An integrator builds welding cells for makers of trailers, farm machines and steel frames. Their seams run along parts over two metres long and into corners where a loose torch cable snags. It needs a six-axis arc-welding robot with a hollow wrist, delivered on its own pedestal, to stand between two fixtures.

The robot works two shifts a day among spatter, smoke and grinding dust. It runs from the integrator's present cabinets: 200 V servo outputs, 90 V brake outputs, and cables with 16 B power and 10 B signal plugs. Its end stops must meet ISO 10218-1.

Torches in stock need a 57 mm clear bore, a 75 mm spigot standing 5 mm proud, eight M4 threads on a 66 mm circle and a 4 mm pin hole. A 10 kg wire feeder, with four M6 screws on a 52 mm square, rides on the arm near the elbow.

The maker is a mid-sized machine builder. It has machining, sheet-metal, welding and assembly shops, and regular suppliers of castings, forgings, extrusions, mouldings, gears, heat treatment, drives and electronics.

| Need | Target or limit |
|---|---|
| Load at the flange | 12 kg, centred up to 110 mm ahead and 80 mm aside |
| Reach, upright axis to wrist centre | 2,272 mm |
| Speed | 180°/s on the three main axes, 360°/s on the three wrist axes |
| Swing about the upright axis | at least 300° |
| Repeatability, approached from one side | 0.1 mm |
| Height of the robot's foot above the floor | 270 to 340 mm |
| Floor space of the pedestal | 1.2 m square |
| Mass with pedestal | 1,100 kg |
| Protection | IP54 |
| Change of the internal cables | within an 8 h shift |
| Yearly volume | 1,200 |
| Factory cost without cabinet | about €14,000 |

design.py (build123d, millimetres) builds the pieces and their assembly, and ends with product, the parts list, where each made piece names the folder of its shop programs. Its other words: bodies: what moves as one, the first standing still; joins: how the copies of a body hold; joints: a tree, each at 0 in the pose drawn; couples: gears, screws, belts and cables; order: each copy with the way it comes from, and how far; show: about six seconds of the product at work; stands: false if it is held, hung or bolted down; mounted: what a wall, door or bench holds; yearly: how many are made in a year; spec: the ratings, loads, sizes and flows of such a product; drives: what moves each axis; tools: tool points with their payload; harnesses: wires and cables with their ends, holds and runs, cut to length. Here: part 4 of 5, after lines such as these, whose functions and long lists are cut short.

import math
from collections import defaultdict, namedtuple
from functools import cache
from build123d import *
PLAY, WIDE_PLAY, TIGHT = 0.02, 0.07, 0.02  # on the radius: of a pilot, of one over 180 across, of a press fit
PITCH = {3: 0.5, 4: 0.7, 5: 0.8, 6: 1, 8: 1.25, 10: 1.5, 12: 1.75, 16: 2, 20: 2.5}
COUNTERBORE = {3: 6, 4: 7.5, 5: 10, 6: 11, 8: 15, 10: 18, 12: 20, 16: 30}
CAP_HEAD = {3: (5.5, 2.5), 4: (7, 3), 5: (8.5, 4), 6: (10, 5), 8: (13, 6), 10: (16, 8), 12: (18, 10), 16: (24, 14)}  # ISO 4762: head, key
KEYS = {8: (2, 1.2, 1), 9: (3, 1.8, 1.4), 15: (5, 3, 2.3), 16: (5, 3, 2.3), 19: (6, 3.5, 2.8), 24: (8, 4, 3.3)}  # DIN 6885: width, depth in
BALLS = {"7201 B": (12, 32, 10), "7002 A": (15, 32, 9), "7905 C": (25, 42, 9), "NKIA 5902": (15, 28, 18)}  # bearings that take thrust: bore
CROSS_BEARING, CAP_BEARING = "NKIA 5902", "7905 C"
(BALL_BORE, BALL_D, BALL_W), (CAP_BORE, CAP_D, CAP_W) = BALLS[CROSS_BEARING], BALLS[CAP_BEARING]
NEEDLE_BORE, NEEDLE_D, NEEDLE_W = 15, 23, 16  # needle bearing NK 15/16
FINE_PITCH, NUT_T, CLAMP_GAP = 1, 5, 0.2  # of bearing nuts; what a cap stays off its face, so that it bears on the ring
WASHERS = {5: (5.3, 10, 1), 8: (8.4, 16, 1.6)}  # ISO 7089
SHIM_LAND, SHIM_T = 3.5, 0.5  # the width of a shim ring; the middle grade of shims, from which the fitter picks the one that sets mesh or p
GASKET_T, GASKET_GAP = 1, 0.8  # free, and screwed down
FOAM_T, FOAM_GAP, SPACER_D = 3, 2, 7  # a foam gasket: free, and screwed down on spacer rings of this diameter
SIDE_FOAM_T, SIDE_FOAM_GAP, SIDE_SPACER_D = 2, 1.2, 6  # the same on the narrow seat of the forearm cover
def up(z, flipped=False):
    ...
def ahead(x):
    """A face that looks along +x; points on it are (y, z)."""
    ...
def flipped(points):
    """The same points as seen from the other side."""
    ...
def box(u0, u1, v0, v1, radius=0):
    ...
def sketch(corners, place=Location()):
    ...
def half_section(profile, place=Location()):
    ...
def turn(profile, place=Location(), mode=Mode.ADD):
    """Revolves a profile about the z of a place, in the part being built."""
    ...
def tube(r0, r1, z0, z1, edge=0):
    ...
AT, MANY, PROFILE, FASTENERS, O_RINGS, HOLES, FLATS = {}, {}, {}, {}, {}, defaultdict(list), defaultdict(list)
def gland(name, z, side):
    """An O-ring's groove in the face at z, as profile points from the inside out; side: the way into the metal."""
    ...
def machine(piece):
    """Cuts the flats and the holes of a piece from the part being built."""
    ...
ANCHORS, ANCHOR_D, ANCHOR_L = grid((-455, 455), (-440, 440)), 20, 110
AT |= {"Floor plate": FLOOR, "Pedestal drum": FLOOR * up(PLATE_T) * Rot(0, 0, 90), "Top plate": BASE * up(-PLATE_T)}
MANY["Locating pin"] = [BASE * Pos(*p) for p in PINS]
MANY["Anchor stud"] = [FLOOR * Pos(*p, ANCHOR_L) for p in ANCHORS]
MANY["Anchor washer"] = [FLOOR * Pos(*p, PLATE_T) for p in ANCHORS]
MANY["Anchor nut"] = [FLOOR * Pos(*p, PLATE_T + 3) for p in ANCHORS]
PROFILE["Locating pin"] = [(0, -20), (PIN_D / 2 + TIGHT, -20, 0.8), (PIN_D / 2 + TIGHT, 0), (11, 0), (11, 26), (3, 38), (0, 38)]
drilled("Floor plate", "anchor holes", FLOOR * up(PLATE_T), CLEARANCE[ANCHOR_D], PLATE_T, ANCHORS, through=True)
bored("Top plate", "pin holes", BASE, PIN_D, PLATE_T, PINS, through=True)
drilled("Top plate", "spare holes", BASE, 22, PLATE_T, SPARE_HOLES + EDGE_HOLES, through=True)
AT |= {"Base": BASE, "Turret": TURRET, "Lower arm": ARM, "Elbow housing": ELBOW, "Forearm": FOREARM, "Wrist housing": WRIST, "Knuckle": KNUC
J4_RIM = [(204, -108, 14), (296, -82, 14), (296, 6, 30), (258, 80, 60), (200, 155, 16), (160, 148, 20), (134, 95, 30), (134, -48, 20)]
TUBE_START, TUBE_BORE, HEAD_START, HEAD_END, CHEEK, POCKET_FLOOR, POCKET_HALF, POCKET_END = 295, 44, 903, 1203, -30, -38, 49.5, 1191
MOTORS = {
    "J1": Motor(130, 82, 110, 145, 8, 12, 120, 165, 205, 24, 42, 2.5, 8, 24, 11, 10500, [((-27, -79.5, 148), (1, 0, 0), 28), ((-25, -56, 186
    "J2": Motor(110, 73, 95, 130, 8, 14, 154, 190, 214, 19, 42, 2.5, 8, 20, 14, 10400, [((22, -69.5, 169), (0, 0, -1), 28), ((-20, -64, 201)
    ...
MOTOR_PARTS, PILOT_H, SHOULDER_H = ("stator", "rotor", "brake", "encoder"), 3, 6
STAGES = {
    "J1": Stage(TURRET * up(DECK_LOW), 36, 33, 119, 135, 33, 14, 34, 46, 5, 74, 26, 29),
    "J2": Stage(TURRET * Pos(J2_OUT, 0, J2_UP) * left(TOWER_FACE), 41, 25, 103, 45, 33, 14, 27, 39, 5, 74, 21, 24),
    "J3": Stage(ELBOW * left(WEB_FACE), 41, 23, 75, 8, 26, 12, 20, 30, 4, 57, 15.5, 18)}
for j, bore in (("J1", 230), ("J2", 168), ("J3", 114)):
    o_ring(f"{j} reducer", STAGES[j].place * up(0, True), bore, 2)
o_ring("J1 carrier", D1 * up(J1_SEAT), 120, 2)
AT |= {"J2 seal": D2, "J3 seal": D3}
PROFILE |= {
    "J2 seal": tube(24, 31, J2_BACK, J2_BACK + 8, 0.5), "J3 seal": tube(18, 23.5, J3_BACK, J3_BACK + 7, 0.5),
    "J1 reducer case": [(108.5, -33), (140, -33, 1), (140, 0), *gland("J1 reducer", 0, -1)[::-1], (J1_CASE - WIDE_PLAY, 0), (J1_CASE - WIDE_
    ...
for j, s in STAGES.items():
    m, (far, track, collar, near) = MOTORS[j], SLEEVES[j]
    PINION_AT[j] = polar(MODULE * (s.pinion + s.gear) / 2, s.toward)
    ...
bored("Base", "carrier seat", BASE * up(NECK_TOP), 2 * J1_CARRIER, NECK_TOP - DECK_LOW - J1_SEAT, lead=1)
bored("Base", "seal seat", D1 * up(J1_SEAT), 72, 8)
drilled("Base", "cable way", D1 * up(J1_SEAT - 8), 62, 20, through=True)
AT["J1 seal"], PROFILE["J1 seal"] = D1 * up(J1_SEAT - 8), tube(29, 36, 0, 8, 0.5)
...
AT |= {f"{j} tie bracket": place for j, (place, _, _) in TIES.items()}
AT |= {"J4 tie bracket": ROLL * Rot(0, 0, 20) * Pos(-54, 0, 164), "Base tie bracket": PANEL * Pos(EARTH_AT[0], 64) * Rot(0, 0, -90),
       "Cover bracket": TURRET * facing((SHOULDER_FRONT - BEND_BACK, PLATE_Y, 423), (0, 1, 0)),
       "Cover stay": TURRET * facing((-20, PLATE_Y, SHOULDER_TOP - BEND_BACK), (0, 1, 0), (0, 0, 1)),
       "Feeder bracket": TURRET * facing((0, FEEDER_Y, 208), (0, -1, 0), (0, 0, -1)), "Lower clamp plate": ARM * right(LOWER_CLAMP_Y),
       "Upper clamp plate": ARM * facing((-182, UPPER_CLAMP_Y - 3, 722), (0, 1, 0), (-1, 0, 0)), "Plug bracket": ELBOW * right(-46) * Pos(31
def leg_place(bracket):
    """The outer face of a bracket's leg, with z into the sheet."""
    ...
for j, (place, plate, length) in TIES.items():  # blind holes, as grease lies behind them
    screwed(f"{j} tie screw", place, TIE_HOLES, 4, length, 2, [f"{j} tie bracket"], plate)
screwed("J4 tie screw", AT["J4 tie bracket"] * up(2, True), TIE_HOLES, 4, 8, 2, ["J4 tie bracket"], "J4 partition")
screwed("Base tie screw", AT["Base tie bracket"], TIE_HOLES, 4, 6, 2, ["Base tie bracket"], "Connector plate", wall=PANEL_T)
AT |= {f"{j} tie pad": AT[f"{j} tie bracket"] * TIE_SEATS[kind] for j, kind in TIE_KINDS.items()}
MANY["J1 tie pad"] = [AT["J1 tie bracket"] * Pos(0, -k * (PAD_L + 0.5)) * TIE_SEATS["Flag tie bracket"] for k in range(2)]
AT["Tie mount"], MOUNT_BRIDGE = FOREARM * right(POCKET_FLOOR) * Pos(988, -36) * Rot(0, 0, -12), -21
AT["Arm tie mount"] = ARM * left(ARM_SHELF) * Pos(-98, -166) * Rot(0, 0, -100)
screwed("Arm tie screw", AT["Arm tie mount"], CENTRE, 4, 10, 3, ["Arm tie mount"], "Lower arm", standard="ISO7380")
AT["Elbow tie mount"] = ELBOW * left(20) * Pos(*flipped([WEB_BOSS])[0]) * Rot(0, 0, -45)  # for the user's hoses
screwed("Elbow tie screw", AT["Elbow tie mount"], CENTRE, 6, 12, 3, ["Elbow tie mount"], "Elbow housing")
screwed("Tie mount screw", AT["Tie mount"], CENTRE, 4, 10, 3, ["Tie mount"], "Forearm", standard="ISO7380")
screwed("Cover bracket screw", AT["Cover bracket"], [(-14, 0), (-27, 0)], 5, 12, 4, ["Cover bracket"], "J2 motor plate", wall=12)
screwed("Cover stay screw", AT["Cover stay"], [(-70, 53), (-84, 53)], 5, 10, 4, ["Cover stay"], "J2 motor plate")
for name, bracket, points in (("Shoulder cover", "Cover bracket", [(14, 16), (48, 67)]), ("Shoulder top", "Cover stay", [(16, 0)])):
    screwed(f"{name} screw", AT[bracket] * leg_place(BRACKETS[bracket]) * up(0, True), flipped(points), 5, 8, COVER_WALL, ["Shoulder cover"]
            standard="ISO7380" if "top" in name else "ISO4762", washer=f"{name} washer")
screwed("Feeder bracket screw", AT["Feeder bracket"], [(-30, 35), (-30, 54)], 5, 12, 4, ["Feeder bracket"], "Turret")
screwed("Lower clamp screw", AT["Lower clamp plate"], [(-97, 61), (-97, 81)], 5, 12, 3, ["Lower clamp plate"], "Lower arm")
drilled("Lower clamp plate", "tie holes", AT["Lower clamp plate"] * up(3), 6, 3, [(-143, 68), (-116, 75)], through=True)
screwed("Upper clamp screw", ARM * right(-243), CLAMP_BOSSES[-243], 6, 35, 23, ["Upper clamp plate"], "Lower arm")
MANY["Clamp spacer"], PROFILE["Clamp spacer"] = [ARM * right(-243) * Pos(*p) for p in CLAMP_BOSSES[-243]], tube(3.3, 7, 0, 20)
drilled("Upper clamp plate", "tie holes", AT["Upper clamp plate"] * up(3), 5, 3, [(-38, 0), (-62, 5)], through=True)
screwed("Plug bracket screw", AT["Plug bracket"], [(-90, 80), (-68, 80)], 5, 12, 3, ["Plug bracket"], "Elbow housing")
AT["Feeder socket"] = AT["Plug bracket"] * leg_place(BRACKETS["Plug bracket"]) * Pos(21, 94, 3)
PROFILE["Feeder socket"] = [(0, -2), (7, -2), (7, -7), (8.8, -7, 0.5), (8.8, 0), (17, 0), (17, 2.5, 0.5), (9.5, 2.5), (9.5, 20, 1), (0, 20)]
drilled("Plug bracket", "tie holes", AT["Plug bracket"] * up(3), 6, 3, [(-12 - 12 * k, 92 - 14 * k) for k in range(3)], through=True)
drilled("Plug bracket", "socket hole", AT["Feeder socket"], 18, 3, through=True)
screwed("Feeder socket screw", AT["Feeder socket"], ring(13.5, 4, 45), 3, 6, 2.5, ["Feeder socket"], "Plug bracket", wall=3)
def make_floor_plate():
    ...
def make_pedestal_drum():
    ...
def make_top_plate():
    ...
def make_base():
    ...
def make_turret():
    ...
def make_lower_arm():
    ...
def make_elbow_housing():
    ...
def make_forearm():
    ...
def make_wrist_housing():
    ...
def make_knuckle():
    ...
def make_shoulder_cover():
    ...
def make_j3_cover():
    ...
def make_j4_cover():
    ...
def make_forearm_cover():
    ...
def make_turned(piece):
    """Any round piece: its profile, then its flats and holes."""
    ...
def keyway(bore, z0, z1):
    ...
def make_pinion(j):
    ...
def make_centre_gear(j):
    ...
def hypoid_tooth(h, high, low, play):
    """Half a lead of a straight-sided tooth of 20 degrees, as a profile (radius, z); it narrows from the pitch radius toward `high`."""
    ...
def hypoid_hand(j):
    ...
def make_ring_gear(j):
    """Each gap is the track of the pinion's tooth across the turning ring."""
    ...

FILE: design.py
def make_hypoid_pinion(j):
    """The J4 pinion takes the motor's shaft; the others end in a keyed stub."""
    h, end, shaft = HYPOIDS[j], PROFILE[f"{j} hypoid pinion"][-1][1], MOTORS[j].shaft
    (start, stop), (width, sunk, deep), root = h.cut, KEYS[shaft], h.radius - HYPOID_ROOT * h.lead
    with BuildPart() as groove:
        sweep(half_section(hypoid_tooth(h, root, tip_radius(j) + 0.1, 0)), Edge.make_helix(h.lead, h.lead, h.radius, lefthand=hypoid_hand(j) < 0), is_frenet=True)
    with BuildPart() as pinion:
        turn([(0, start), (tip_radius(j), start, HYPOID_NOSE), (tip_radius(j), stop), (0, stop)])
        for k in range(math.floor(start / h.lead) - 1, math.ceil(stop / h.lead) + 1):
            add(up(k * h.lead) * groove.part, clean=False, mode=Mode.SUBTRACT)
        turn([(0, stop - 1), (root - 0.2, stop - 1), (root - 0.2, stop + 0.5), (tip_radius(j), stop + 1.5), *PROFILE[f"{j} hypoid pinion"][2:]])
        if j == "J4":
            turn(tube(0, shaft / 2 + PLAY, end - 18, end), mode=Mode.SUBTRACT)
            keyway(shaft, end - 18, end)
        else:
            extrude(sketch(box(shaft / 2 - sunk, shaft / 2 + deep - 0.2, -width / 2, width / 2), up(end - 10)), 9)
    return pinion.part


@cache
def make_coupling():
    """Two keyed clamp hubs with a bellows between them."""
    with BuildPart() as coupling:
        turn(PROFILE["Coupling"])
        turn(tube(COUPLING_D / 2 - 2, COUPLING_D, COUPLING_HUB - 1, COUPLING_L - COUPLING_HUB + 1), mode=Mode.SUBTRACT)
        keyway(MOTORS["J5"].shaft, 0, COUPLING_L)
    return coupling.part


def mitre_point(height, across, scale=1):
    """A point on the back cone of a mitre gear, so high over the pitch circle, drawn toward the apex by scale."""
    pitch, slant = MITRE_MODULE * MITRE_TEETH / 2, height * math.sqrt(0.5)
    return Vector(pitch + slant, across, pitch - slant) * scale


def make_mitre_gear(on_spindle):
    toe = 1 - MITRE_FACE / mitre_point(0, 0).length
    heel, tip, root = ((p.X, p.Z) for p in (mitre_point(MITRE_MODULE, 0), mitre_point(MITRE_MODULE, 0, toe), mitre_point(-3.2, 0, toe)))
    back = CROSS_BALLS - CROSS_SHIM_T
    hub = [(heel[0], MITRE_BACK), (MITRE_BORE, MITRE_BACK, 0.3), (MITRE_BORE, root[1])] if on_spindle else [(heel[0], back), (0, back), (0, 33.5), (13, 33.5), (15, root[1])]
    flank = [(-3.05, 1.15), (0, 1.97), (3, 3.46)]  # height, half the gap; a shim behind each gear closes the pair to 0.03 of play
    gaps = []
    for size in (0.8, 1.2):
        a, b = ([mitre_point(h, side * w, size) for h, w in flank] for side in (-1, 1))
        gaps.append(Wire([Edge.make_three_point_arc(*a), Edge.make_line(a[2], b[2]), Edge.make_three_point_arc(*b[::-1]), Edge.make_line(b[0], a[0])]))
    with BuildPart() as gear:
        turn([root, tip, heel, *hub])
        with PolarLocations(0, MITRE_TEETH):
            add(Solid.make_loft(gaps, ruled=True), mode=Mode.SUBTRACT)
        if on_spindle:
            machine("Spindle mitre gear")
        else:
            with BuildSketch():
                Circle(MITRE_SEAT - TIGHT)
                Rectangle(2 * MITRE_FLAT - TIGHT, 3 * MITRE_SEAT, mode=Mode.INTERSECT)
            extrude(amount=back, mode=Mode.SUBTRACT)
    return gear.part


def make_key(name):
    _, d, _, length = KEYED[name]
    with BuildPart() as key:
        with BuildSketch():
            SlotOverall(length, KEYS[d][0])
        extrude(amount=KEYS[d][0])
    return key.part


@cache
def make_ball_ring(size, outer):
    bore, outside, width = BALLS[size]
    row, play = (bore + outside) / 4 - 0.3, PLAY * outer
    with BuildPart() as race:
        turn(tube(row + 0.25, outside / 2, 0, width) if outer else tube(bore / 2, row - 0.25, 0, width))
        turn(tube(row - 1.5, row + 1.5 + play, width / 2 - 1 - play, width / 2 + 1 + play), mode=Mode.SUBTRACT if outer else Mode.ADD)  # the row of balls and its track
    return race.part


def nut_size(j, outer):
    """Bore and outside of the ring nut on a pinion's outer rings, or of the lock nut on its inner rings."""
    bore, outside, _ = BALLS[HYPOIDS[j].bearing]
    return (outside - 8, outside + FINE_PITCH) if outer else (bore, bore + 8)


def make_bearing_nut(j, outer):
    bore, outside = nut_size(j, outer)
    with BuildPart() as nut:
        turn(tube(bore / 2, outside / 2, 0, NUT_T, 0.4))
        with BuildSketch(Plane.XY.offset(NUT_T)):
            with PolarLocations((bore if outer else outside) / 2, 4, 45):
                Rectangle(3, 3)  # slots for the key
        extrude(amount=-2.5, mode=Mode.SUBTRACT)
    return nut.part


def make_bearing_shim(size):
    """It lies under a bearing's outer ring."""
    outside = BALLS[size][1]
    return make_plain(outside / 2 - SHIM_LAND, outside / 2 - 0.1, 0, SHIM_T)


# ================================================================ plates, mounts and brackets
def make_plate(piece, corners, thick):
    with BuildPart() as plate:
        extrude(sketch(corners), thick, dir=(0, 0, 1))
        machine(piece)
    return plate.part


def mount_outline(j):
    y, z, _ = LINES[j]
    floor, half, ear = POCKET_FLOOR - y, MOTORS[j].frame / 2, MOUNT_HALF + abs(z)
    corners = [(-half, 1.6 - half, 7), (15, -half, 20), (floor, -half, 1), (floor, ear, 1), (floor - MOUNT_FOOT, ear, 1), (floor - MOUNT_FOOT, half, 3.2),
               (18, half, 4), (2, half - 3, 20), (-14, half, 4), (-half, half, 9)]
    return corners if z > 0 else flipped(corners)


def make_bracket(piece, kind=None):
    b = BRACKETS[kind or piece]
    with BuildPart() as bracket:
        extrude(sketch(b.foot), b.t, dir=(0, 0, 1))
        revolve(sketch(box(b.foot[-1][1], b.foot[0][1], 0, b.t), ahead(0)), Axis((0, 0, 2 * b.t), (0, -1, 0)), b.angle)
        extrude(sketch(b.leg, leg_place(b)), b.t, dir=Plane(leg_place(b)).z_dir)
        machine(piece)
    return bracket.part


@cache
def make_tie_bracket(kind):
    return make_bracket(next(f"{where} tie bracket" for where in TIE_KINDS if TIE_KINDS[where] == kind), kind)


# ================================================================ bought units
def socket_owner(m, z):
    return "stator" if z < m.stator else "brake" if z < m.brake else "encoder"


def make_motor_case(j, part):
    """The stator with its flange, the spring-applied brake behind it, or the absolute encoder at the end."""
    m = MOTORS[j]
    z0, z1 = {"stator": (0, m.stator), "brake": (m.stator, m.brake), "encoder": (m.brake, m.length)}[part]
    half, journal = m.frame / 2 * (0.7 if part == "encoder" else 0.82 if (j, part) == ("J3", "brake") else 1), m.shaft / 2 + 2.05
    with BuildPart() as case:
        with BuildSketch(Plane.XY.offset(z0)):
            RectangleRounded(2 * half, 2 * half, half / 4)
            Circle(m.corner * (0.62 if part == "encoder" else 1), mode=Mode.INTERSECT)
        extrude(amount=z1 - z0)
        with BuildSketch(Plane.XY.offset(m.flange)):
            Circle(m.frame)
            Circle(m.circle / 2 + 1, mode=Mode.SUBTRACT)
            with PolarLocations(m.circle / 2 + 10, 4, 45):
                SlotCenterToCenter(20, COUNTERBORE[m.screw] + 2)
        extrude(amount=m.length, mode=Mode.SUBTRACT)
        for (x, y, z), _, size in m.sockets:
            if socket_owner(m, z) == part:
                with Locations((x, y, z), (x - math.copysign(0.9 * size, x), y, z) if abs(x) > abs(y) else (x, y - math.copysign(0.9 * size, y), z)):
                    Box(size, size, size)
        if part == "stator":
            turn([(0, -PILOT_H), (m.pilot / 2 - PLAY, -PILOT_H, 0.5), (m.pilot / 2 - PLAY, 0), (0, 0)])
            turn(tube(0, 0.25 * m.frame + 0.5, m.flange + 3.5, m.stator - 5.5), mode=Mode.SUBTRACT)
            if f"{j} motor O-ring" in O_RINGS:
                turn(gland(f"{j} motor", 0, 1), mode=Mode.SUBTRACT)
        if part == "brake":
            turn(tube(0, 0.3 * m.frame + 1, m.stator + 5.7, m.stator + 10.3), mode=Mode.SUBTRACT)
        turn(tube(0, journal, -PILOT_H, m.length - 9), mode=Mode.SUBTRACT)
        turn(tube(0, journal + 4, -PILOT_H, 1 - PILOT_H), mode=Mode.SUBTRACT)
        machine(f"{j} motor {part}")
    return case.part

def make_motor_rotor(j):
    """The keyed shaft with its magnets and brake disc."""
    m = MOTORS[j]
    width, sunk, deep = KEYS[m.shaft]
    shoulder = SHOULDER_H if j in STAGES else PILOT_H - 1
    with BuildPart() as rotor:
        turn([(0, -m.reach), (m.shaft / 2, -m.reach, 0.5), (m.shaft / 2, -shoulder), (m.shaft / 2 + 2, -shoulder), (m.shaft / 2 + 2, m.length - 10), (0, m.length - 10)])
        turn(tube(0, 0.25 * m.frame, m.flange + 4, m.stator - 6))
        turn(tube(0, 0.3 * m.frame, m.stator + 6, m.stator + 10))
        extrude(sketch(box(m.shaft / 2 - sunk, m.shaft / 2 + deep - 0.2, -width / 2, width / 2), up(1.5 - m.reach)), m.reach - 10)
        machine(f"{j} motor rotor")
    return rotor.part


@cache
def make_fastener(standard, d, length):
    head, key = CAP_HEAD.get(d, (0, 0))
    point = min(0.12 * d, 0.6)
    shank = [(0, -length), (d / 2, -length, point), (d / 2, 0)]
    profile, key, deep = {"ISO2338": (tube(0, d / 2, 0, length, 0.3 if d < 10 else 0.1 * d), 0, 0), "ISO4026": ([*shank, (0, 0)], d / 2, d / 2),
                          "ISO4762": ([*shank, (head / 2, 0), (head / 2, d, 0.09 * d), (0, d)], key, 0.55 * d),
                          "ISO7380": ([*shank, (0.95 * d, 0), (0.86 * d, 0.22 * d), (0.66 * d, 0.42 * d), (0.38 * d, 0.55 * d), (0, 0.55 * d)], 0.6 * d, 0.33 * d),
                          "plug": ([*shank, (0.7 * d, 0), (0.7 * d, 3, 0.5), (0, 3)], d / 2, 5)}[standard]
    with BuildPart() as screw:
        turn(profile)
        if key:
            with BuildSketch(Plane.XY.offset(profile[-1][1])):
                RegularPolygon(key / 2, 6, major_radius=False)
            extrude(amount=-deep, mode=Mode.SUBTRACT)
    return screw.part


def make_hexagon(flats, high, d, stud=0):
    """A nut, or with a stud a board standoff."""
    with BuildPart() as nut:
        with BuildSketch():
            RegularPolygon(flats / 2, 6, major_radius=False)
        extrude(amount=high)
        turn(tube(0, 0.6 * flats, 0, high, 0.09 * flats), mode=Mode.INTERSECT)
        turn(tube(0, d / 2, stud, high), mode=Mode.SUBTRACT)
        if stud:
            turn(tube(0, d / 2, -stud, 0))
    return nut.part


def make_plain(r0, r1, z0, z1):
    with BuildPart() as part:
        turn(tube(r0, r1, z0, z1))
    return part.part


def make_washer(d):
    bore, outside, thick = WASHERS[d]
    return make_plain(bore / 2, outside / 2, 0, thick)


def make_o_ring(name):
    bore, cord = O_RINGS[name]
    with BuildPart() as seal:
        Torus((bore + cord) / 2, cord / 2)
    return seal.part


def make_eye_bolt():
    with BuildPart() as eye:
        turn([(0, -18), (5, -18, 0.6), (5, 0), (10, 0), (10, 3), (6, 7), (0, 7)])
        with Locations(Pos(0, 0, 21) * Rot(0, 90, 0)):
            Torus(16.5, 4)
    return eye.part


def make_socket(piece):
    """A bulkhead housing with its crimp insert."""
    half = SOCKET_PITCH[piece] / 2
    with BuildPart() as socket:
        extrude(sketch(box(-21.5, 21.5, -half - 5, half + 5, 4)), 5)
        extrude(sketch(box(-21.5, 21.5, 5 - half, half - 5, 4)), 28)
        extrude(sketch(box(-17.5, 17.5, 9.5 - half, half - 9.5, 2), up(16)), 12, mode=Mode.SUBTRACT)
        extrude(sketch(box(-17, 17, 12 - half, half - 12, 2)), -10)
        with BuildSketch(Plane.XY.offset(16)):
            with GridLocations(*((7, 7, 4, 10) if piece == "Power socket" else (5, 7.5, 6, 7))):
                Rectangle(2.4, 2.4)
        extrude(amount=-6, mode=Mode.SUBTRACT)
        machine(piece)
    return socket.part


def make_tie_mount(piece):
    with BuildPart() as mount:
        extrude(sketch(box(MOUNT_BRIDGE - 7, 6, -5, 5, 2)), 3)
        extrude(sketch(box(MOUNT_BRIDGE - 7, MOUNT_BRIDGE + 7, -5, 5, 2)), 7)
        extrude(sketch(box(MOUNT_BRIDGE - 4, MOUNT_BRIDGE + 4, -6, 6)), 4)
        machine(piece)
    return mount.part


def make_battery_box():
    with BuildPart() as case:
        extrude(sketch(box(-32, 32, -57, 52, 4)), 3)
        extrude(sketch(box(-32, 32, -44, 42, 8)), 58)
        turn(tube(0, 6, -PANEL_T - 4, 0), Pos(0, -BATTERY_NOSE))
        machine("Battery box")
    return case.part


def make_spring_pin(d, length):
    """A slotted pin to ISO 8752, drawn nearly closed, as it sits in its hole."""
    with BuildPart() as pin:
        turn(tube(0.3 * d, d / 2 + 0.1, 0, length, 1))
        extrude(sketch(box(-d, 0, -1, 1)), length, mode=Mode.SUBTRACT)
    return pin.part


def screws(name):
    return [place * make_fastener(*FASTENERS[name]) for place in MANY[name]]


if __name__ == "__main__":
    assembly = Compound(children=[
        AT["Floor plate"] * make_floor_plate(),  # Floor plate-1
        AT["Pedestal drum"] * make_pedestal_drum(),  # Pedestal drum-1
        AT["Top plate"] * make_top_plate(),  # Top plate-1
        AT["Base"] * make_base(),  # Base-1
        AT["Turret"] * make_turret(),  # Turret-1
        AT["Lower arm"] * make_lower_arm(),  # Lower arm-1
        AT["Elbow housing"] * make_elbow_housing(),  # Elbow housing-1
        AT["Forearm"] * make_forearm(),  # Forearm-1
        AT["Wrist housing"] * make_wrist_housing(),  # Wrist housing-1
        AT["Knuckle"] * make_knuckle(),  # Knuckle-1
        AT["Shoulder cover"] * make_shoulder_cover(),  # Shoulder cover-1
        AT["J3 cover"] * make_j3_cover(),  # J3 cover-1
        AT["J4 cover"] * make_j4_cover(),  # J4 cover-1
        AT["Forearm cover"] * make_forearm_cover(),  # Forearm cover-1
        AT["Rear plate"] * make_plate("Rear plate", REAR_OUTLINE, REAR_T),  # Rear plate-1
        AT["J1 reducer case"] * make_turned("J1 reducer case"),  # J1 reducer case-1
        AT["J1 reducer carrier"] * make_turned("J1 reducer carrier"),  # J1 reducer carrier-1
        AT["J1 reducer input"] * make_turned("J1 reducer input"),  # J1 reducer input-1
        AT["J1 sleeve"] * make_turned("J1 sleeve"),  # J1 sleeve-1
        AT["J1 end washer"] * make_turned("J1 end washer"),  # J1 end washer-1
        AT["J1 centre gear"] * make_centre_gear("J1"),  # J1 centre gear-1
        AT["J1 pinion"] * make_pinion("J1"),  # J1 pinion-1
        AT["J2 reducer case"] * make_turned("J2 reducer case"),  # J2 reducer case-1
        AT["J2 reducer carrier"] * make_turned("J2 reducer carrier"),  # J2 reducer carrier-1
        AT["J2 reducer input"] * make_turned("J2 reducer input"),  # J2 reducer input-1
        AT["J2 sleeve"] * make_turned("J2 sleeve"),  # J2 sleeve-1
        AT["J2 end washer"] * make_turned("J2 end washer"),  # J2 end washer-1
        AT["J2 centre gear"] * make_centre_gear("J2"),  # J2 centre gear-1
        AT["J2 pinion"] * make_pinion("J2"),  # J2 pinion-1
        AT["J3 reducer case"] * make_turned("J3 reducer case"),  # J3 reducer case-1
        AT["J3 reducer carrier"] * make_turned("J3 reducer carrier"),  # J3 reducer carrier-1
        AT["J3 reducer input"] * make_turned("J3 reducer input"),  # J3 reducer input-1
        AT["J3 sleeve"] * make_turned("J3 sleeve"),  # J3 sleeve-1
        AT["J3 end washer"] * make_turned("J3 end washer"),  # J3 end washer-1
        AT["J3 centre gear"] * make_centre_gear("J3"),  # J3 centre gear-1
        AT["J3 pinion"] * make_pinion("J3"),  # J3 pinion-1
        AT["J2 motor plate"] * make_plate("J2 motor plate", *LIDS["J2"]),  # J2 motor plate-1
        AT["J3 motor plate"] * make_plate("J3 motor plate", *LIDS["J3"]),  # J3 motor plate-1
        AT["J1 motor stator"] * make_motor_case("J1", "stator"),  # J1 motor stator-1
        AT["J1 motor rotor"] * make_motor_rotor("J1"),  # J1 motor rotor-1
        AT["J1 motor brake"] * make_motor_case("J1", "brake"),  # J1 motor brake-1
        AT["J1 motor encoder"] * make_motor_case("J1", "encoder"),  # J1 motor encoder-1
        AT["J2 motor stator"] * make_motor_case("J2", "stator"),  # J2 motor stator-1
        AT["J2 motor rotor"] * make_motor_rotor("J2"),  # J2 motor rotor-1
        AT["J2 motor brake"] * make_motor_case("J2", "brake"),  # J2 motor brake-1
        AT["J2 motor encoder"] * make_motor_case("J2", "encoder"),  # J2 motor encoder-1
        AT["J3 motor stator"] * make_motor_case("J3", "stator"),  # J3 motor stator-1
        AT["J3 motor rotor"] * make_motor_rotor("J3"),  # J3 motor rotor-1
        AT["J3 motor brake"] * make_motor_case("J3", "brake"),  # J3 motor brake-1
        AT["J3 motor encoder"] * make_motor_case("J3", "encoder"),  # J3 motor encoder-1
        AT["J4 motor stator"] * make_motor_case("J4", "stator"),  # J4 motor stator-1
        AT["J4 motor rotor"] * make_motor_rotor("J4"),  # J4 motor rotor-1
        AT["J4 motor brake"] * make_motor_case("J4", "brake"),  # J4 motor brake-1
        AT["J4 motor encoder"] * make_motor_case("J4", "encoder"),  # J4 motor encoder-1
        AT["J5 motor stator"] * make_motor_case("J5", "stator"),  # J5 motor stator-1
        AT["J5 motor rotor"] * make_motor_rotor("J5"),  # J5 motor rotor-1
        AT["J5 motor brake"] * make_motor_case("J5", "brake"),  # J5 motor brake-1
        AT["J5 motor encoder"] * make_motor_case("J5", "encoder"),  # J5 motor encoder-1
        AT["J6 motor stator"] * make_motor_case("J6", "stator"),  # J6 motor stator-1
        AT["J6 motor rotor"] * make_motor_rotor("J6"),  # J6 motor rotor-1
        AT["J6 motor brake"] * make_motor_case("J6", "brake"),  # J6 motor brake-1
        AT["J6 motor encoder"] * make_motor_case("J6", "encoder"),  # J6 motor encoder-1
        AT["J1 seal"] * make_turned("J1 seal"),  # J1 seal-1
        AT["J2 seal"] * make_turned("J2 seal"),  # J2 seal-1
        AT["J3 seal"] * make_turned("J3 seal"),  # J3 seal-1
        AT["J1 reducer O-ring"] * make_o_ring("J1 reducer O-ring"),  # J1 reducer O-ring-1
        AT["J2 reducer O-ring"] * make_o_ring("J2 reducer O-ring"),  # J2 reducer O-ring-1
        AT["J3 reducer O-ring"] * make_o_ring("J3 reducer O-ring"),  # J3 reducer O-ring-1
        AT["J1 motor O-ring"] * make_o_ring("J1 motor O-ring"),  # J1 motor O-ring-1
        AT["J2 motor O-ring"] * make_o_ring("J2 motor O-ring"),  # J2 motor O-ring-1
        AT["J3 motor O-ring"] * make_o_ring("J3 motor O-ring"),  # J3 motor O-ring-1
        AT["J4 motor O-ring"] * make_o_ring("J4 motor O-ring"),  # J4 motor O-ring-1
        AT["J4 bearing O-ring"] * make_o_ring("J4 bearing O-ring"),  # J4 bearing O-ring-1
        AT["J5 cap O-ring"] * make_o_ring("J5 cap O-ring"),  # J5 cap O-ring-1
        AT["J6 retainer O-ring"] * make_o_ring("J6 retainer O-ring"),  # J6 retainer O-ring-1
        AT["J1 carrier O-ring"] * make_o_ring("J1 carrier O-ring"),  # J1 carrier O-ring-1
        AT["Forearm gasket"] * make_plate("Forearm gasket", SIDE_GASKET, SIDE_FOAM_T),  # Forearm gasket-1
        *[place * make_plain(2.15, SIDE_SPACER_D / 2, 0, SIDE_FOAM_GAP) for place in MANY["Forearm cover spacer"]],  # Forearm cover spacer
        AT["J4 gasket"] * make_plate("J4 gasket", J4_RIM, FOAM_T),  # J4 gasket-1
        *[place * make_plain(2.15, SPACER_D / 2, 0, FOAM_GAP) for place in MANY["J4 cover spacer"]],  # J4 cover spacer
        AT["Connector gasket"] * make_plate("Connector gasket", PANEL_OUTLINE, GASKET_T),  # Connector gasket-1
        AT["J4 ring shim"] * make_plate("J4 ring shim", HUB_OUT, SHIM_T),  # J4 ring shim-1
        AT["J5 ring shim"] * make_plate("J5 ring shim", J5_SHIM_R, SHIM_T),  # J5 ring shim-1
        AT["Mitre shim"] * make_plate("Mitre shim", SPINDLE_COLLAR, SHIM_T),  # Mitre shim-1
        *[place * make_bearing_shim(HYPOIDS["J4"].bearing) for place in MANY["J4 pinion shim"]],  # J4 pinion shim
        *[place * make_bearing_shim(HYPOIDS["J5"].bearing) for place in MANY["J5 pinion shim"]],  # J5 pinion shim
        *[place * make_bearing_shim(HYPOIDS["J6"].bearing) for place in MANY["J6 pinion shim"]],  # J6 pinion shim
        *[place * make_plain(BALL_BORE / 2 + 0.05, 10.5, 0, CROSS_SHIM_T) for place in MANY["Cross shim"]],  # Cross shim
        *[place * make_bearing_shim(CAP_BEARING) for place in MANY["Cap shim"]],  # Cap shim
        AT["J4 bearing outer"] * make_turned("J4 bearing outer"),  # J4 bearing outer-1
        AT["J4 bearing inner"] * make_turned("J4 bearing inner"),  # J4 bearing inner-1
        AT["J4 hub"] * make_turned("J4 hub"),  # J4 hub-1
        AT["J4 ring gear"] * make_ring_gear("J4"),  # J4 ring gear-1
        AT["J4 partition"] * make_turned("J4 partition"),  # J4 partition-1
        AT["J4 seal"] * make_turned("J4 seal"),  # J4 seal-1
        AT["Liner"] * make_turned("Liner"),  # Liner-1
        AT["Forearm lining"] * make_turned("Forearm lining"),  # Forearm lining-1
        AT["Liner guide"] * make_turned("Liner guide"),  # Liner guide-1
        AT["Liner bush"] * make_turned("Liner bush"),  # Liner bush-1
        AT["J5 bearing outer"] * make_turned("J5 bearing outer"),  # J5 bearing outer-1
        AT["J5 bearing inner"] * make_turned("J5 bearing inner"),  # J5 bearing inner-1
        AT["J5 cap"] * make_turned("J5 cap"),  # J5 cap-1
        AT["J5 hub"] * make_turned("J5 hub"),  # J5 hub-1
        AT["J5 ring gear"] * make_ring_gear("J5"),  # J5 ring gear-1
        AT["J5 drive shaft"] * make_turned("J5 drive shaft"),  # J5 drive shaft-1
        AT["Cross shaft"] * make_turned("Cross shaft"),  # Cross shaft-1
        AT["Cross washer"] * make_turned("Cross washer"),  # Cross washer-1
        AT["J6 bearing outer"] * make_turned("J6 bearing outer"),  # J6 bearing outer-1
        AT["J6 bearing inner"] * make_turned("J6 bearing inner"),  # J6 bearing inner-1
        AT["J6 spindle"] * make_turned("J6 spindle"),  # J6 spindle-1
        AT["J6 retainer"] * make_turned("J6 retainer"),  # J6 retainer-1
        AT["J6 seal"] * make_turned("J6 seal"),  # J6 seal-1
        AT["J6 spindle seal"] * make_turned("J6 spindle seal"),  # J6 spindle seal-1
        AT["J5 seal"] * make_turned("J5 seal"),  # J5 seal-1
        AT["Tool flange"] * make_turned("Tool flange"),  # Tool flange-1
        AT["J6 ring gear"] * make_ring_gear("J6"),  # J6 ring gear-1
        *[place * make_coupling() for place in MANY["J5 coupling"]],  # J5 coupling
        *[place * make_coupling() for place in MANY["J6 coupling"]],  # J6 coupling
        AT["Cross mitre gear"] * make_mitre_gear(on_spindle=False),  # Cross mitre gear-1
        AT["Spindle mitre gear"] * make_mitre_gear(on_spindle=True),  # Spindle mitre gear-1
        AT["J4 hypoid pinion"] * make_hypoid_pinion("J4"),  # J4 hypoid pinion-1
        AT["J5 hypoid pinion"] * make_hypoid_pinion("J5"),  # J5 hypoid pinion-1
        AT["J6 hypoid pinion"] * make_hypoid_pinion("J6"),  # J6 hypoid pinion-1
        *[place * make_ball_ring(HYPOIDS["J4"].bearing, outer=True) for place in MANY["J4 pinion bearing"]],  # J4 pinion bearing outer
        *[place * make_ball_ring(HYPOIDS["J4"].bearing, outer=False) for place in MANY["J4 pinion bearing"]],  # J4 pinion bearing inner
        AT["J4 lock nut"] * make_bearing_nut("J4", outer=False),  # J4 lock nut-1
        AT["J4 ring nut"] * make_bearing_nut("J4", outer=True),  # J4 ring nut-1
        *[place * make_ball_ring(HYPOIDS["J5"].bearing, outer=True) for place in MANY["J5 pinion bearing"]],  # J5 pinion bearing outer
        *[place * make_ball_ring(HYPOIDS["J5"].bearing, outer=False) for place in MANY["J5 pinion bearing"]],  # J5 pinion bearing inner
        AT["J5 lock nut"] * make_bearing_nut("J5", outer=False),  # J5 lock nut-1
        AT["J5 ring nut"] * make_bearing_nut("J5", outer=True),  # J5 ring nut-1
        AT["J5 needle bearing"] * make_plain(NEEDLE_BORE / 2 + PLAY, NEEDLE_D / 2, 0, NEEDLE_W),  # J5 needle bearing-1
        *[place * make_ball_ring(HYPOIDS["J6"].bearing, outer=True) for place in MANY["J6 pinion bearing"]],  # J6 pinion bearing outer
        *[place * make_ball_ring(HYPOIDS["J6"].bearing, outer=False) for place in MANY["J6 pinion bearing"]],  # J6 pinion bearing inner
        AT["J6 lock nut"] * make_bearing_nut("J6", outer=False),  # J6 lock nut-1
        AT["J6 ring nut"] * make_bearing_nut("J6", outer=True),  # J6 ring nut-1
        AT["J6 needle bearing"] * make_plain(NEEDLE_BORE / 2 + PLAY, NEEDLE_D / 2, 0, NEEDLE_W),  # J6 needle bearing-1
        *[place * make_ball_ring(CROSS_BEARING, outer=True) for place in MANY["Cross bearing"]],  # Cross bearing outer
        *[place * make_ball_ring(CROSS_BEARING, outer=False) for place in MANY["Cross bearing"]],  # Cross bearing inner
        *[place * make_ball_ring(CAP_BEARING, outer=True) for place in MANY["Cap bearing"]],  # Cap bearing outer
        *[place * make_ball_ring(CAP_BEARING, outer=False) for place in MANY["Cap bearing"]],  # Cap bearing inner
        AT["J5 pinion seal"] * make_turned("J5 pinion seal"),  # J5 pinion seal-1
        AT["J6 pinion seal"] * make_turned("J6 pinion seal"),  # J6 pinion seal-1
        AT["Ring key"] * make_key("Ring key"),  # Ring key-1
        AT["Pinion key"] * make_key("Pinion key"),  # Pinion key-1
        AT["Coupling key"] * make_key("Coupling key"),  # Coupling key-1
        AT["J5 motor mount"] * make_plate("J5 motor mount", mount_outline("J5"), BRACKET_T),  # J5 motor mount-1
        AT["J6 motor mount"] * make_plate("J6 motor mount", mount_outline("J6"), BRACKET_T + MOUNT_HEEL["J6"]),  # J6 motor mount-1
        AT["Base tie bracket"] * make_tie_bracket(TIE_KINDS["Base"]),  # Base tie bracket-1
        AT["J1 tie bracket"] * make_tie_bracket(TIE_KINDS["J1"]),  # J1 tie bracket-1
        AT["J2 tie bracket"] * make_tie_bracket(TIE_KINDS["J2"]),  # J2 tie bracket-1
        AT["J3 tie bracket"] * make_tie_bracket(TIE_KINDS["J3"]),  # J3 tie bracket-1

        AT["J4 tie bracket"] * make_tie_bracket(TIE_KINDS["J4"]),  # J4 tie bracket-1
        AT["Base tie pad"] * make_plate("Tie pad", TIE_PAD, PAD_T),  # Base tie pad-1
        *[place * make_plate("Tie pad", TIE_PAD, PAD_T) for place in MANY["J1 tie pad"]],  # J1 tie pad
        AT["J2 tie pad"] * make_plate("Tie pad", TIE_PAD, PAD_T),  # J2 tie pad-1
        AT["J3 tie pad"] * make_plate("Tie pad", TIE_PAD, PAD_T),  # J3 tie pad-1
        AT["J4 tie pad"] * make_plate("Tie pad", TIE_PAD, PAD_T),  # J4 tie pad-1
        AT["Tie mount"] * make_tie_mount("Tie mount"),  # Tie mount-1
        AT["Arm tie mount"] * make_tie_mount("Arm tie mount"),  # Arm tie mount-1
        AT["Elbow tie mount"] * make_tie_mount("Elbow tie mount"),  # Elbow tie mount-1
        AT["J1 cable seal"] * make_plate("J1 cable seal", CABLE_SEALS["J1 cable seal"], SEAL_T),  # J1 cable seal-1
        AT["Elbow cable seal"] * make_plate("Elbow cable seal", CABLE_SEALS["Elbow cable seal"], SEAL_T),  # Elbow cable seal-1
        AT["Arm lid"] * make_plate("Arm lid", ARM_LID, LID_T),  # Arm lid-1
        AT["Ledge plate"] * make_plate("Ledge plate", LEDGE_PLATE, LEDGE_PLATE_T),  # Ledge plate-1
        AT["Cover bracket"] * make_bracket("Cover bracket"),  # Cover bracket-1
        AT["Cover stay"] * make_bracket("Cover stay"),  # Cover stay-1
        AT["Feeder bracket"] * make_bracket("Feeder bracket"),  # Feeder bracket-1
        AT["Upper clamp plate"] * make_bracket("Upper clamp plate"),  # Upper clamp plate-1
        AT["Plug bracket"] * make_bracket("Plug bracket"),  # Plug bracket-1
        AT["Lower clamp plate"] * make_plate("Lower clamp plate", LOWER_CLAMP, 3),  # Lower clamp plate-1
        AT["Connector plate"] * make_plate("Connector plate", PANEL_OUTLINE, PANEL_T),  # Connector plate-1
        AT["Encoder board"] * make_plate("Encoder board", BOARD, BOARD_T),  # Encoder board-1
        AT["Power socket"] * make_socket("Power socket"),  # Power socket-1
        AT["Signal socket"] * make_socket("Signal socket"),  # Signal socket-1
        AT["Feeder socket"] * make_turned("Feeder socket"),  # Feeder socket-1
        AT["Battery box"] * make_battery_box(),  # Battery box-1
        *[place * make_turned("Locating pin") for place in MANY["Locating pin"]],  # Locating pin
        AT["J1 stop"] * make_plate("J1 stop", J1_STOP, J1_STOP_T),  # J1 stop-1
        AT["J2 stop pin"] * make_turned("J2 stop pin"),  # J2 stop pin-1
        AT["J2 bumper"] * make_turned("J2 bumper"),  # J2 bumper-1
        AT["J3 bumper"] * make_turned("J3 bumper"),  # J3 bumper-1
        *[place * make_turned("Clamp spacer") for place in MANY["Clamp spacer"]],  # Clamp spacer
        *[place * make_eye_bolt() for place in MANY["Eye bolt"]],  # Eye bolt
        *[place * make_fastener("plug", *PLUGS["Base plug"]) for place in MANY["Base plug"]],  # Base plug
        *[place * make_fastener("plug", *PLUGS["Turret plug"]) for place in MANY["Turret plug"]],  # Turret plug
        *[place * make_fastener("plug", *PLUGS["Elbow plug"]) for place in MANY["Elbow plug"]],  # Elbow plug
        *[place * make_fastener("plug", *PLUGS["Wrist plug"]) for place in MANY["Wrist plug"]],  # Wrist plug
        *[place * make_fastener("plug", *PLUGS["Knuckle plug"]) for place in MANY["Knuckle plug"]],  # Knuckle plug
        *[place * make_hexagon(5.5, STANDOFF, 3, stud=PANEL_T) for place in MANY["Standoff"]],  # Standoff
        *[place * make_plain(0, ANCHOR_D / 2, -ANCHOR_L, 0) for place in MANY["Anchor stud"]],  # Anchor stud
        *[place * make_plain(10.5, 18.5, 0, 3) for place in MANY["Anchor washer"]],  # Anchor washer
        *[place * make_hexagon(30, 18, ANCHOR_D) for place in MANY["Anchor nut"]],  # Anchor nut
        *screws("J1 gear screw"),  # J1 gear screw
        *screws("J2 gear screw"),  # J2 gear screw
        *screws("J3 gear screw"),  # J3 gear screw
        *screws("J1 motor screw"),  # J1 motor screw
        *screws("J1 case screw"),  # J1 case screw
        *screws("J1 carrier screw"),  # J1 carrier screw
        *screws("J1 case dowel"),  # J1 case dowel
        *screws("J1 carrier dowel"),  # J1 carrier dowel
        *screws("Base bolt"),  # Base bolt
        *screws("J2 case screw"),  # J2 case screw
        *screws("J2 carrier screw"),  # J2 carrier screw
        *screws("J2 case dowel"),  # J2 case dowel
        *screws("J2 carrier dowel"),  # J2 carrier dowel
        *screws("J2 plate screw"),  # J2 plate screw
        *screws("J2 plate dowel"),  # J2 plate dowel
        *screws("J3 case screw"),  # J3 case screw
        *screws("J3 carrier screw"),  # J3 carrier screw
        *[place * make_washer(8) for place in MANY["J3 carrier washer"]],  # J3 carrier washer
        *screws("J3 case dowel"),  # J3 case dowel
        *screws("J3 carrier dowel"),  # J3 carrier dowel
        *screws("J3 plate screw"),  # J3 plate screw
        *screws("J3 plate dowel"),  # J3 plate dowel
        *screws("J2 motor screw"),  # J2 motor screw
        *screws("J3 motor screw"),  # J3 motor screw
        *screws("J1 end screw"),  # J1 end screw
        *screws("J2 end screw"),  # J2 end screw
        *screws("J3 end screw"),  # J3 end screw
        *screws("J4 motor screw"),  # J4 motor screw
        *screws("J4 bearing screw"),  # J4 bearing screw
        *screws("Forearm screw"),  # Forearm screw
        *screws("J4 ring screw"),  # J4 ring screw
        *screws("Rear plate screw"),  # Rear plate screw
        *screws("Bush screw"),  # Bush screw
        *screws("J5 motor screw"),  # J5 motor screw
        *screws("J5 mount screw"),  # J5 mount screw
        *screws("J6 motor screw"),  # J6 motor screw
        *screws("J6 mount screw"),  # J6 mount screw
        *screws("Wrist screw"),  # Wrist screw
        *screws("Wrist inner screw"),  # Wrist inner screw
        *screws("Wrist dowel"),  # Wrist dowel
        *screws("J5 bearing screw"),  # J5 bearing screw
        *screws("J5 ring screw"),  # J5 ring screw
        *screws("J5 cap screw"),  # J5 cap screw
        *screws("Cross screw"),  # Cross screw
        *screws("J5 hub screw"),  # J5 hub screw
        *screws("J6 retainer screw"),  # J6 retainer screw
        *screws("Flange screw"),  # Flange screw
        *screws("Flange dowel"),  # Flange dowel
        *screws("J3 cover screw"),  # J3 cover screw
        *screws("J4 cover screw"),  # J4 cover screw
        *screws("Forearm cover screw"),  # Forearm cover screw
        *screws("Connector plate screw"),  # Connector plate screw
        *screws("Power socket screw"),  # Power socket screw
        *screws("Signal socket screw"),  # Signal socket screw
        *screws("Battery box screw"),  # Battery box screw
        *screws("Board screw"),  # Board screw
        *[place * make_plain(2.65, 5, 0, LOCK_WASHER_T) for place in MANY["Earth lock washer"]],  # Earth lock washer
        *[place * make_plain(2.65, 5, 0, LOCK_WASHER_T) for place in MANY["Arm lock washer"]],  # Arm lock washer
        *[place * make_plain(2.65, 5, 0, LOCK_WASHER_T) for place in MANY["Plate lock washer"]],  # Plate lock washer
        *screws("Earth screw"),  # Earth screw
        *screws("Arm earth screw"),  # Arm earth screw
        *screws("Mitre dowel"),  # Mitre dowel
        *screws("J1 tie screw"),  # J1 tie screw
        *screws("J2 tie screw"),  # J2 tie screw
        *screws("J3 tie screw"),  # J3 tie screw
        *screws("J4 tie screw"),  # J4 tie screw
        *screws("Arm tie screw"),  # Arm tie screw
        *screws("Elbow tie screw"),  # Elbow tie screw
        *screws("Tie mount screw"),  # Tie mount screw
        *screws("Base tie screw"),  # Base tie screw
        *screws("Cover bracket screw"),  # Cover bracket screw
        *screws("Cover stay screw"),  # Cover stay screw
        *screws("Shoulder cover screw"),  # Shoulder cover screw
        *screws("Shoulder top screw"),  # Shoulder top screw
        *screws("Feeder bracket screw"),  # Feeder bracket screw
        *screws("Lower clamp screw"),  # Lower clamp screw
        *screws("Upper clamp screw"),  # Upper clamp screw
        *screws("Plug bracket screw"),  # Plug bracket screw
        *screws("Feeder socket screw"),  # Feeder socket screw
        *screws("J1 stop screw"),  # J1 stop screw
        AT["J1 stop pin"] * make_spring_pin(STOP_PIN.d, STOP_PIN.length),  # J1 stop pin-1
        *screws("J2 stop screw"),  # J2 stop screw
        AT["J3 stop pin"] * make_turned("J3 stop pin"),  # J3 stop pin-1
        *screws("Arm lid screw"),  # Arm lid screw
        *screws("Ledge plate screw"),  # Ledge plate screw
        *[place * make_washer(5) for place in MANY["Shoulder cover washer"]],  # Shoulder cover washer
        *[place * make_washer(5) for place in MANY["Shoulder top washer"]],  # Shoulder top washer
    ])


# ================================================================ the product
def copies(*names):
    """All copies of these pieces; each text may list several, with commas."""
    names = [name for text in names for name in text.split(", ")]
    return [f"{name}-{k + 1}" for name in names for k in range(len(MANY.get(name.removesuffix(" inner").removesuffix(" outer"), [0])))]


def spot(place, x=0, y=0, z=0):
    return [round(v, 4) for v in (place * Pos(x, y, z)).position]


def way(place, x=0, y=0, z=1):
    return [round(v, 7) for v in ((place * Pos(x, y, z)).position - place.position).normalized()]


def made(names, material, finish):
    return {name: {"folder": name.lower().replace(" ", "_"), "material": material, "finish": finish} for name in names.split(", ")}


def bought(name, what, finish, grams, material="steel", stud=None):
    threads = [{"male": False, "d": h.d, "pitch": PITCH[h.d], "from": spot(h.place), "to": spot(h.place, z=-h.thread)} for h in HOLES[name] if h.kind == "tapped"]
    threads += [{"male": True, "d": stud[0], "pitch": PITCH[stud[0]], "from": [0, 0, 0], "to": [0, 0, -stud[1]]}] if stud else []
    return {name: {"bought": what, "finish": finish, "material": material, "grams": grams, "threads": threads}}


YELLOW, BLACK, DARK = "#f0d414 paint", "#1d1e21 paint", "blackened steel"
GEAR_STEEL, SHEET = "alloy steel 42CrMo4", "structural steel S355"
REDUCERS = {"J1": (1180, 2940, 24000), "J2": (1150, 2880, 17600), "J3": (435, 1080, 7800)}  # N m rated and peak, grams
pieces = {
    **made("Floor plate, Pedestal drum", "mild steel S235", BLACK), **made("Top plate", "mild steel S235", "#35332f paint"),
    **made("Base", "ductile iron", BLACK), **made("Turret", "ductile iron", YELLOW),
    **made("Lower arm, Elbow housing, Forearm", "aluminium A356", YELLOW), **made("Wrist housing, Knuckle", "aluminium A356", BLACK),  # the foundry tempers them to T6
    **made("Shoulder cover, J3 cover, Forearm cover", "PC-ABS V0", "#f0d414 plastic"), **made("J4 cover", "PC-ABS V0", "black plastic"),
    **made("J1 pinion, J2 pinion, J3 pinion, J1 centre gear, J2 centre gear, J3 centre gear", GEAR_STEEL, "steel"),
    **made("J1 sleeve, J2 sleeve, J3 sleeve, J4 hub, J6 spindle, J5 drive shaft, J5 hub, J6 retainer, Tool flange, J2 stop pin", "steel C45", DARK),
    **made("Cross shaft", GEAR_STEEL, "steel"), **made("J3 stop pin", GEAR_STEEL, DARK), **made("Forearm lining", "HDPE", "black plastic"),
    **made("J2 motor plate, J3 motor plate", "structural steel S355", DARK),
    **made("J1 end washer, J2 end washer, J3 end washer, Cross washer", "free-cutting steel 11SMnPb30", DARK),
    **made("Locating pin", "stainless steel 303", "stainless steel"),
    **made("J4 partition, J5 motor mount, J6 motor mount", "aluminium 6061-T6", "aluminium"), **made("J5 cap", "aluminium 6061-T6", BLACK),
    **made("Liner, Liner bush", "PC V0", "black plastic"), **made("Encoder board", "FR4", "green"),
    **made("J4 ring shim, J5 ring shim, Mitre shim", "stainless steel 304", "stainless steel"),
    **made("Forearm gasket", "foam", "black rubber"), **made("Connector gasket", "rubber NBR", "black rubber"),

    **made("Rear plate, Connector plate, Lower clamp plate, Ledge plate, J1 stop, " + ", ".join(list(BRACKETS)[3:]), SHEET, BLACK), **made("Arm lid", SHEET, YELLOW),
    **{f"{j} tie bracket": made(kind, SHEET, BLACK)[kind] for j, kind in TIE_KINDS.items()},
    **{f"{j} tie pad": made("Tie pad", "rubber NBR", "black rubber")["Tie pad"] for j in TIE_KINDS}, **made(", ".join([*CABLE_SEALS, "J4 gasket"]), "foam", "black rubber"),
    **{name: {"bought": f"{f.standard} {'' if f.standard == 'ISO2338' else 'M'}{f.d}x{f.length}", "finish": DARK} for name, f in FASTENERS.items()},
    **{name: {"bought": f"ORING {bore}x{cord}", "material": "rubber NBR"} for name, (bore, cord) in O_RINGS.items()},
    "Anchor stud": {"bought": f"ROD M{ANCHOR_D}x{ANCHOR_L}"}, "Anchor washer": {"bought": f"ISO7089 M{ANCHOR_D}"}, "Anchor nut": {"bought": f"ISO4032 M{ANCHOR_D}"},
    **bought("J1 seal", "radial shaft seal 58x72x8", "black rubber", 30, "rubber NBR"), **bought("J4 seal", "radial shaft seal 120x140x8", "black rubber", 70, "rubber NBR"),
    **bought("J2 seal", "radial shaft seal 48x62x8", "black rubber", 22, "rubber NBR"), **bought("J3 seal", "radial shaft seal 36x47x7", "black rubber", 12, "rubber NBR"),
    **bought("J6 seal", "radial shaft seal 75x85x6", "black rubber", 15, "rubber FKM"), **bought("Liner guide", "rubber grommet with sealing lip, bore 60, for a hole of 68 in a wall of 12", "black rubber", 15, "rubber NBR"),
    **bought("J6 spindle seal", "thin-section radial shaft seal {}x{}x{}".format(*SPINDLE_SEAL), "black rubber", 5, "rubber FKM"),
    **bought("J5 seal", "axial shaft seal {}x{}x{}, spring-loaded lip".format(*J5_SEAL), "black rubber", 4, "rubber FKM"),
    "J3 carrier washer": {"bought": "ISO7089 M8", "finish": DARK}, "Shoulder cover washer": {"bought": "ISO7089 M5"}, "Shoulder top washer": {"bought": "ISO7089 M5"},
    **bought("J2 bumper", "rubber buffer ring 56x40x30, 90 Shore A", "black rubber", 44, "rubber NBR"), **bought("J3 bumper", "rubber buffer ring 28x20x24, 90 Shore A", "black rubber", 9, "rubber NBR"),
    **bought("Clamp spacer", "steel spacer sleeve 6.6x14x20", DARK, 18),
    **bought("J4 cover spacer", f"steel spacer ring 4.3x{SPACER_D}x{FOAM_GAP}", "zinc steel", 0.4),
    **bought("Forearm cover spacer", f"steel spacer ring 4.3x{SIDE_SPACER_D}x{SIDE_FOAM_GAP}", "zinc steel", 0.13),
    **bought("Cross shim", f"shim ring DIN 988 15x21x{CROSS_SHIM_T}, in grades", "steel", 2.6),
    **bought("Cap shim", f"shim ring {CAP_D - 2 * SHIM_LAND:.0f}x{CAP_D}x{SHIM_T}, in grades of 0.01", "steel", 1.6),
    **bought("Eye bolt", "eye bolt JIS B 1168 M10", "zinc steel", 60, stud=(10, 18)),
    **bought("Standoff", "male-female standoff M3x10", "brass", 2, "brass", stud=(3, PANEL_T)),
    **bought("Power socket", "heavy-duty bulkhead socket 16 B with gasket, 40 crimp contacts and two earth terminals, 500 V 16 A", "aluminium", 200, "aluminium"),
    **bought("Signal socket", "heavy-duty bulkhead socket 10 B with gasket, 42 gold crimp contacts, 10 A", "aluminium", 160, "aluminium"),
    **bought("J1 stop pin", f"slotted spring pin ISO 8752 {STOP_PIN.d}x{STOP_PIN.length}", DARK, 90, "spring steel"),
    **bought("Feeder socket", "M17 flange socket, 4 pins, 14 A, with conduit adapter", "black plastic", 25, "aluminium"),
    **bought("Battery box", "battery box with gasket, lid and four alkaline C cells, 6 V", "black plastic", 360, "ABS")}
pieces["Standoff"]["threads"].append({"male": False, "d": 3, "pitch": PITCH[3], "from": [0, 0, STANDOFF], "to": [0, 0, PANEL_T]})
for name, (d, length) in PLUGS.items():
    pieces |= bought(name, f"flanged screw plug M{d} with moulded-in seal", DARK, round(0.08 * d ** 2), stud=(d, length))
pieces["J6 mount screw"]["finish"] = "zinc steel"
for name, d in (("Tie mount", 4), ("Arm tie mount", 4), ("Elbow tie mount", 6)):
    pieces |= bought(name, f"screw-down cable tie mount for M{d}", "black plastic", 1.4, "PA6")
for name in ("Earth", "Arm", "Plate"):
    pieces |= bought(f"{name} lock washer", "serrated lock washer DIN 6798 A5.3", "zinc steel", 0.3)
# At its rated 35 N m the J5 pinion puts 1.1 kN on its needle bearing (C 13.8 kN) and 1.6 kN of thrust on a 7201 B (C 7.6 kN); twice that at peak.
# At J6's peak of 41 N m the cross shaft puts at most 2.9 kN on the needles in the hub (C0 13.6 kN), and 2.6 kN with 1.1 kN of thrust on the bearing in the cap (C0 5.4 kN).
for race in ("inner", "outer"):
    pieces |= bought(f"Cross bearing {race}", f"combined needle roller and angular contact ball bearing {CROSS_BEARING}, {BALL_BORE}x{BALL_D}x{BALL_W}", "steel", 25)
    pieces |= bought(f"Cap bearing {race}", f"angular contact ball bearing {CAP_BEARING}, {CAP_BORE}x{CAP_D}x{CAP_W}", "steel", 21)
    for j, h in HYPOIDS.items():
        pieces |= bought(f"{j} pinion bearing {race}", "sealed angular contact ball bearing {}, {}x{}x{}, matched for preload".format(h.bearing, *BALLS[h.bearing]), "steel", 23 if j == "J4" else 18)
for j in LINES:
    pieces |= bought(f"{j} needle bearing", f"needle roller bearing NK {NEEDLE_BORE}/{NEEDLE_W}, {NEEDLE_BORE}x{NEEDLE_D}x{NEEDLE_W}", "steel", 22)
    pieces |= bought(f"{j} coupling", f"bellows coupling {COUPLING_D}x{COUPLING_L}, 2 N m and 3 at peak, with keyed clamp hubs bored 9", "aluminium", 25, "aluminium")
    pieces |= bought(f"{j} pinion seal", "radial shaft seal {}x{}x{}".format(*PINION_SEAL), "black rubber", 4, "rubber FKM")
for name, (_, d, _, length) in KEYED.items():
    pieces |= bought(name, f"parallel key DIN 6885 A {KEYS[d][0]}x{KEYS[d][0]}x{length}", "steel", round(0.007 * KEYS[d][0] ** 2 * length, 1))
for name, grams in (("Cross mitre gear", 200), ("Spindle mitre gear", 170)):
    pieces |= bought(name, f"ground mitre gear of a matched pair, module {MITRE_MODULE}, {MITRE_TEETH} teeth, bored for the {name.split()[0].lower()} side", "steel", grams)
for j, m in MOTORS.items():
    for part, share, finish in zip(MOTOR_PARTS, (0.58, 0.22, 0.16, 0.04), (BLACK, "steel", BLACK, "black plastic" if j == "J2" else "#c0281e plastic")):
        pieces |= bought(f"{j} motor {part}", f"AC servo motor {j}, 200 V {m.kw} kW {m.rated} N m, with 90 V brake and absolute encoder", finish, round(share * m.grams))
for j, (rated, _, grams) in REDUCERS.items():
    for part, share, finish in (("case", 0.27, BLACK), ("carrier", 0.63, BLACK), ("input", 0.1, "steel")):
        pieces |= bought(f"{j} reducer {part}", f"sealed hollow cycloidal reducer {j}, {STAGES[j].ratio}:1, {rated} N m, with main bearings, made to order", finish, round(share * grams))
for j, h in HYPOIDS.items():
    for part, weight in (("ring gear", h.grams), ("hypoid pinion", 70 if j == "J4" else 160)):
        pieces |= bought(f"{j} {part}", f"hypoid reducer set {j}, {h.teeth}:1, made to order and lapped as a pair", "steel", weight)
    bore, outside, _ = BALLS[h.bearing]
    pieces |= bought(f"{j} pinion shim", f"shim ring {outside - 2 * SHIM_LAND:.0f}x{outside}x{SHIM_T}, in grades", "steel", 1.5)
    pieces |= bought(f"{j} lock nut", f"bearing lock nut M{bore}x{FINE_PITCH}", "steel", 8) | bought(f"{j} ring nut", f"slotted ring nut M{outside + FINE_PITCH}x{FINE_PITCH}, threaded outside", "steel", 15)
    nut = (AT[f"{j} hypoid pinion"].inverse() * AT[f"{j} lock nut"]).position.Z
    for part, male, size, z0, z1 in (("hypoid pinion", True, bore, nut - 1, nut + NUT_T + 1), ("lock nut", False, bore, 0, NUT_T), ("ring nut", True, outside + FINE_PITCH, 0, NUT_T)):
        pieces[f"{j} {part}"]["threads"].append({"male": male, "d": size, "pitch": FINE_PITCH, "from": [0, 0, round(z1, 3)], "to": [0, 0, round(z0, 3)]})
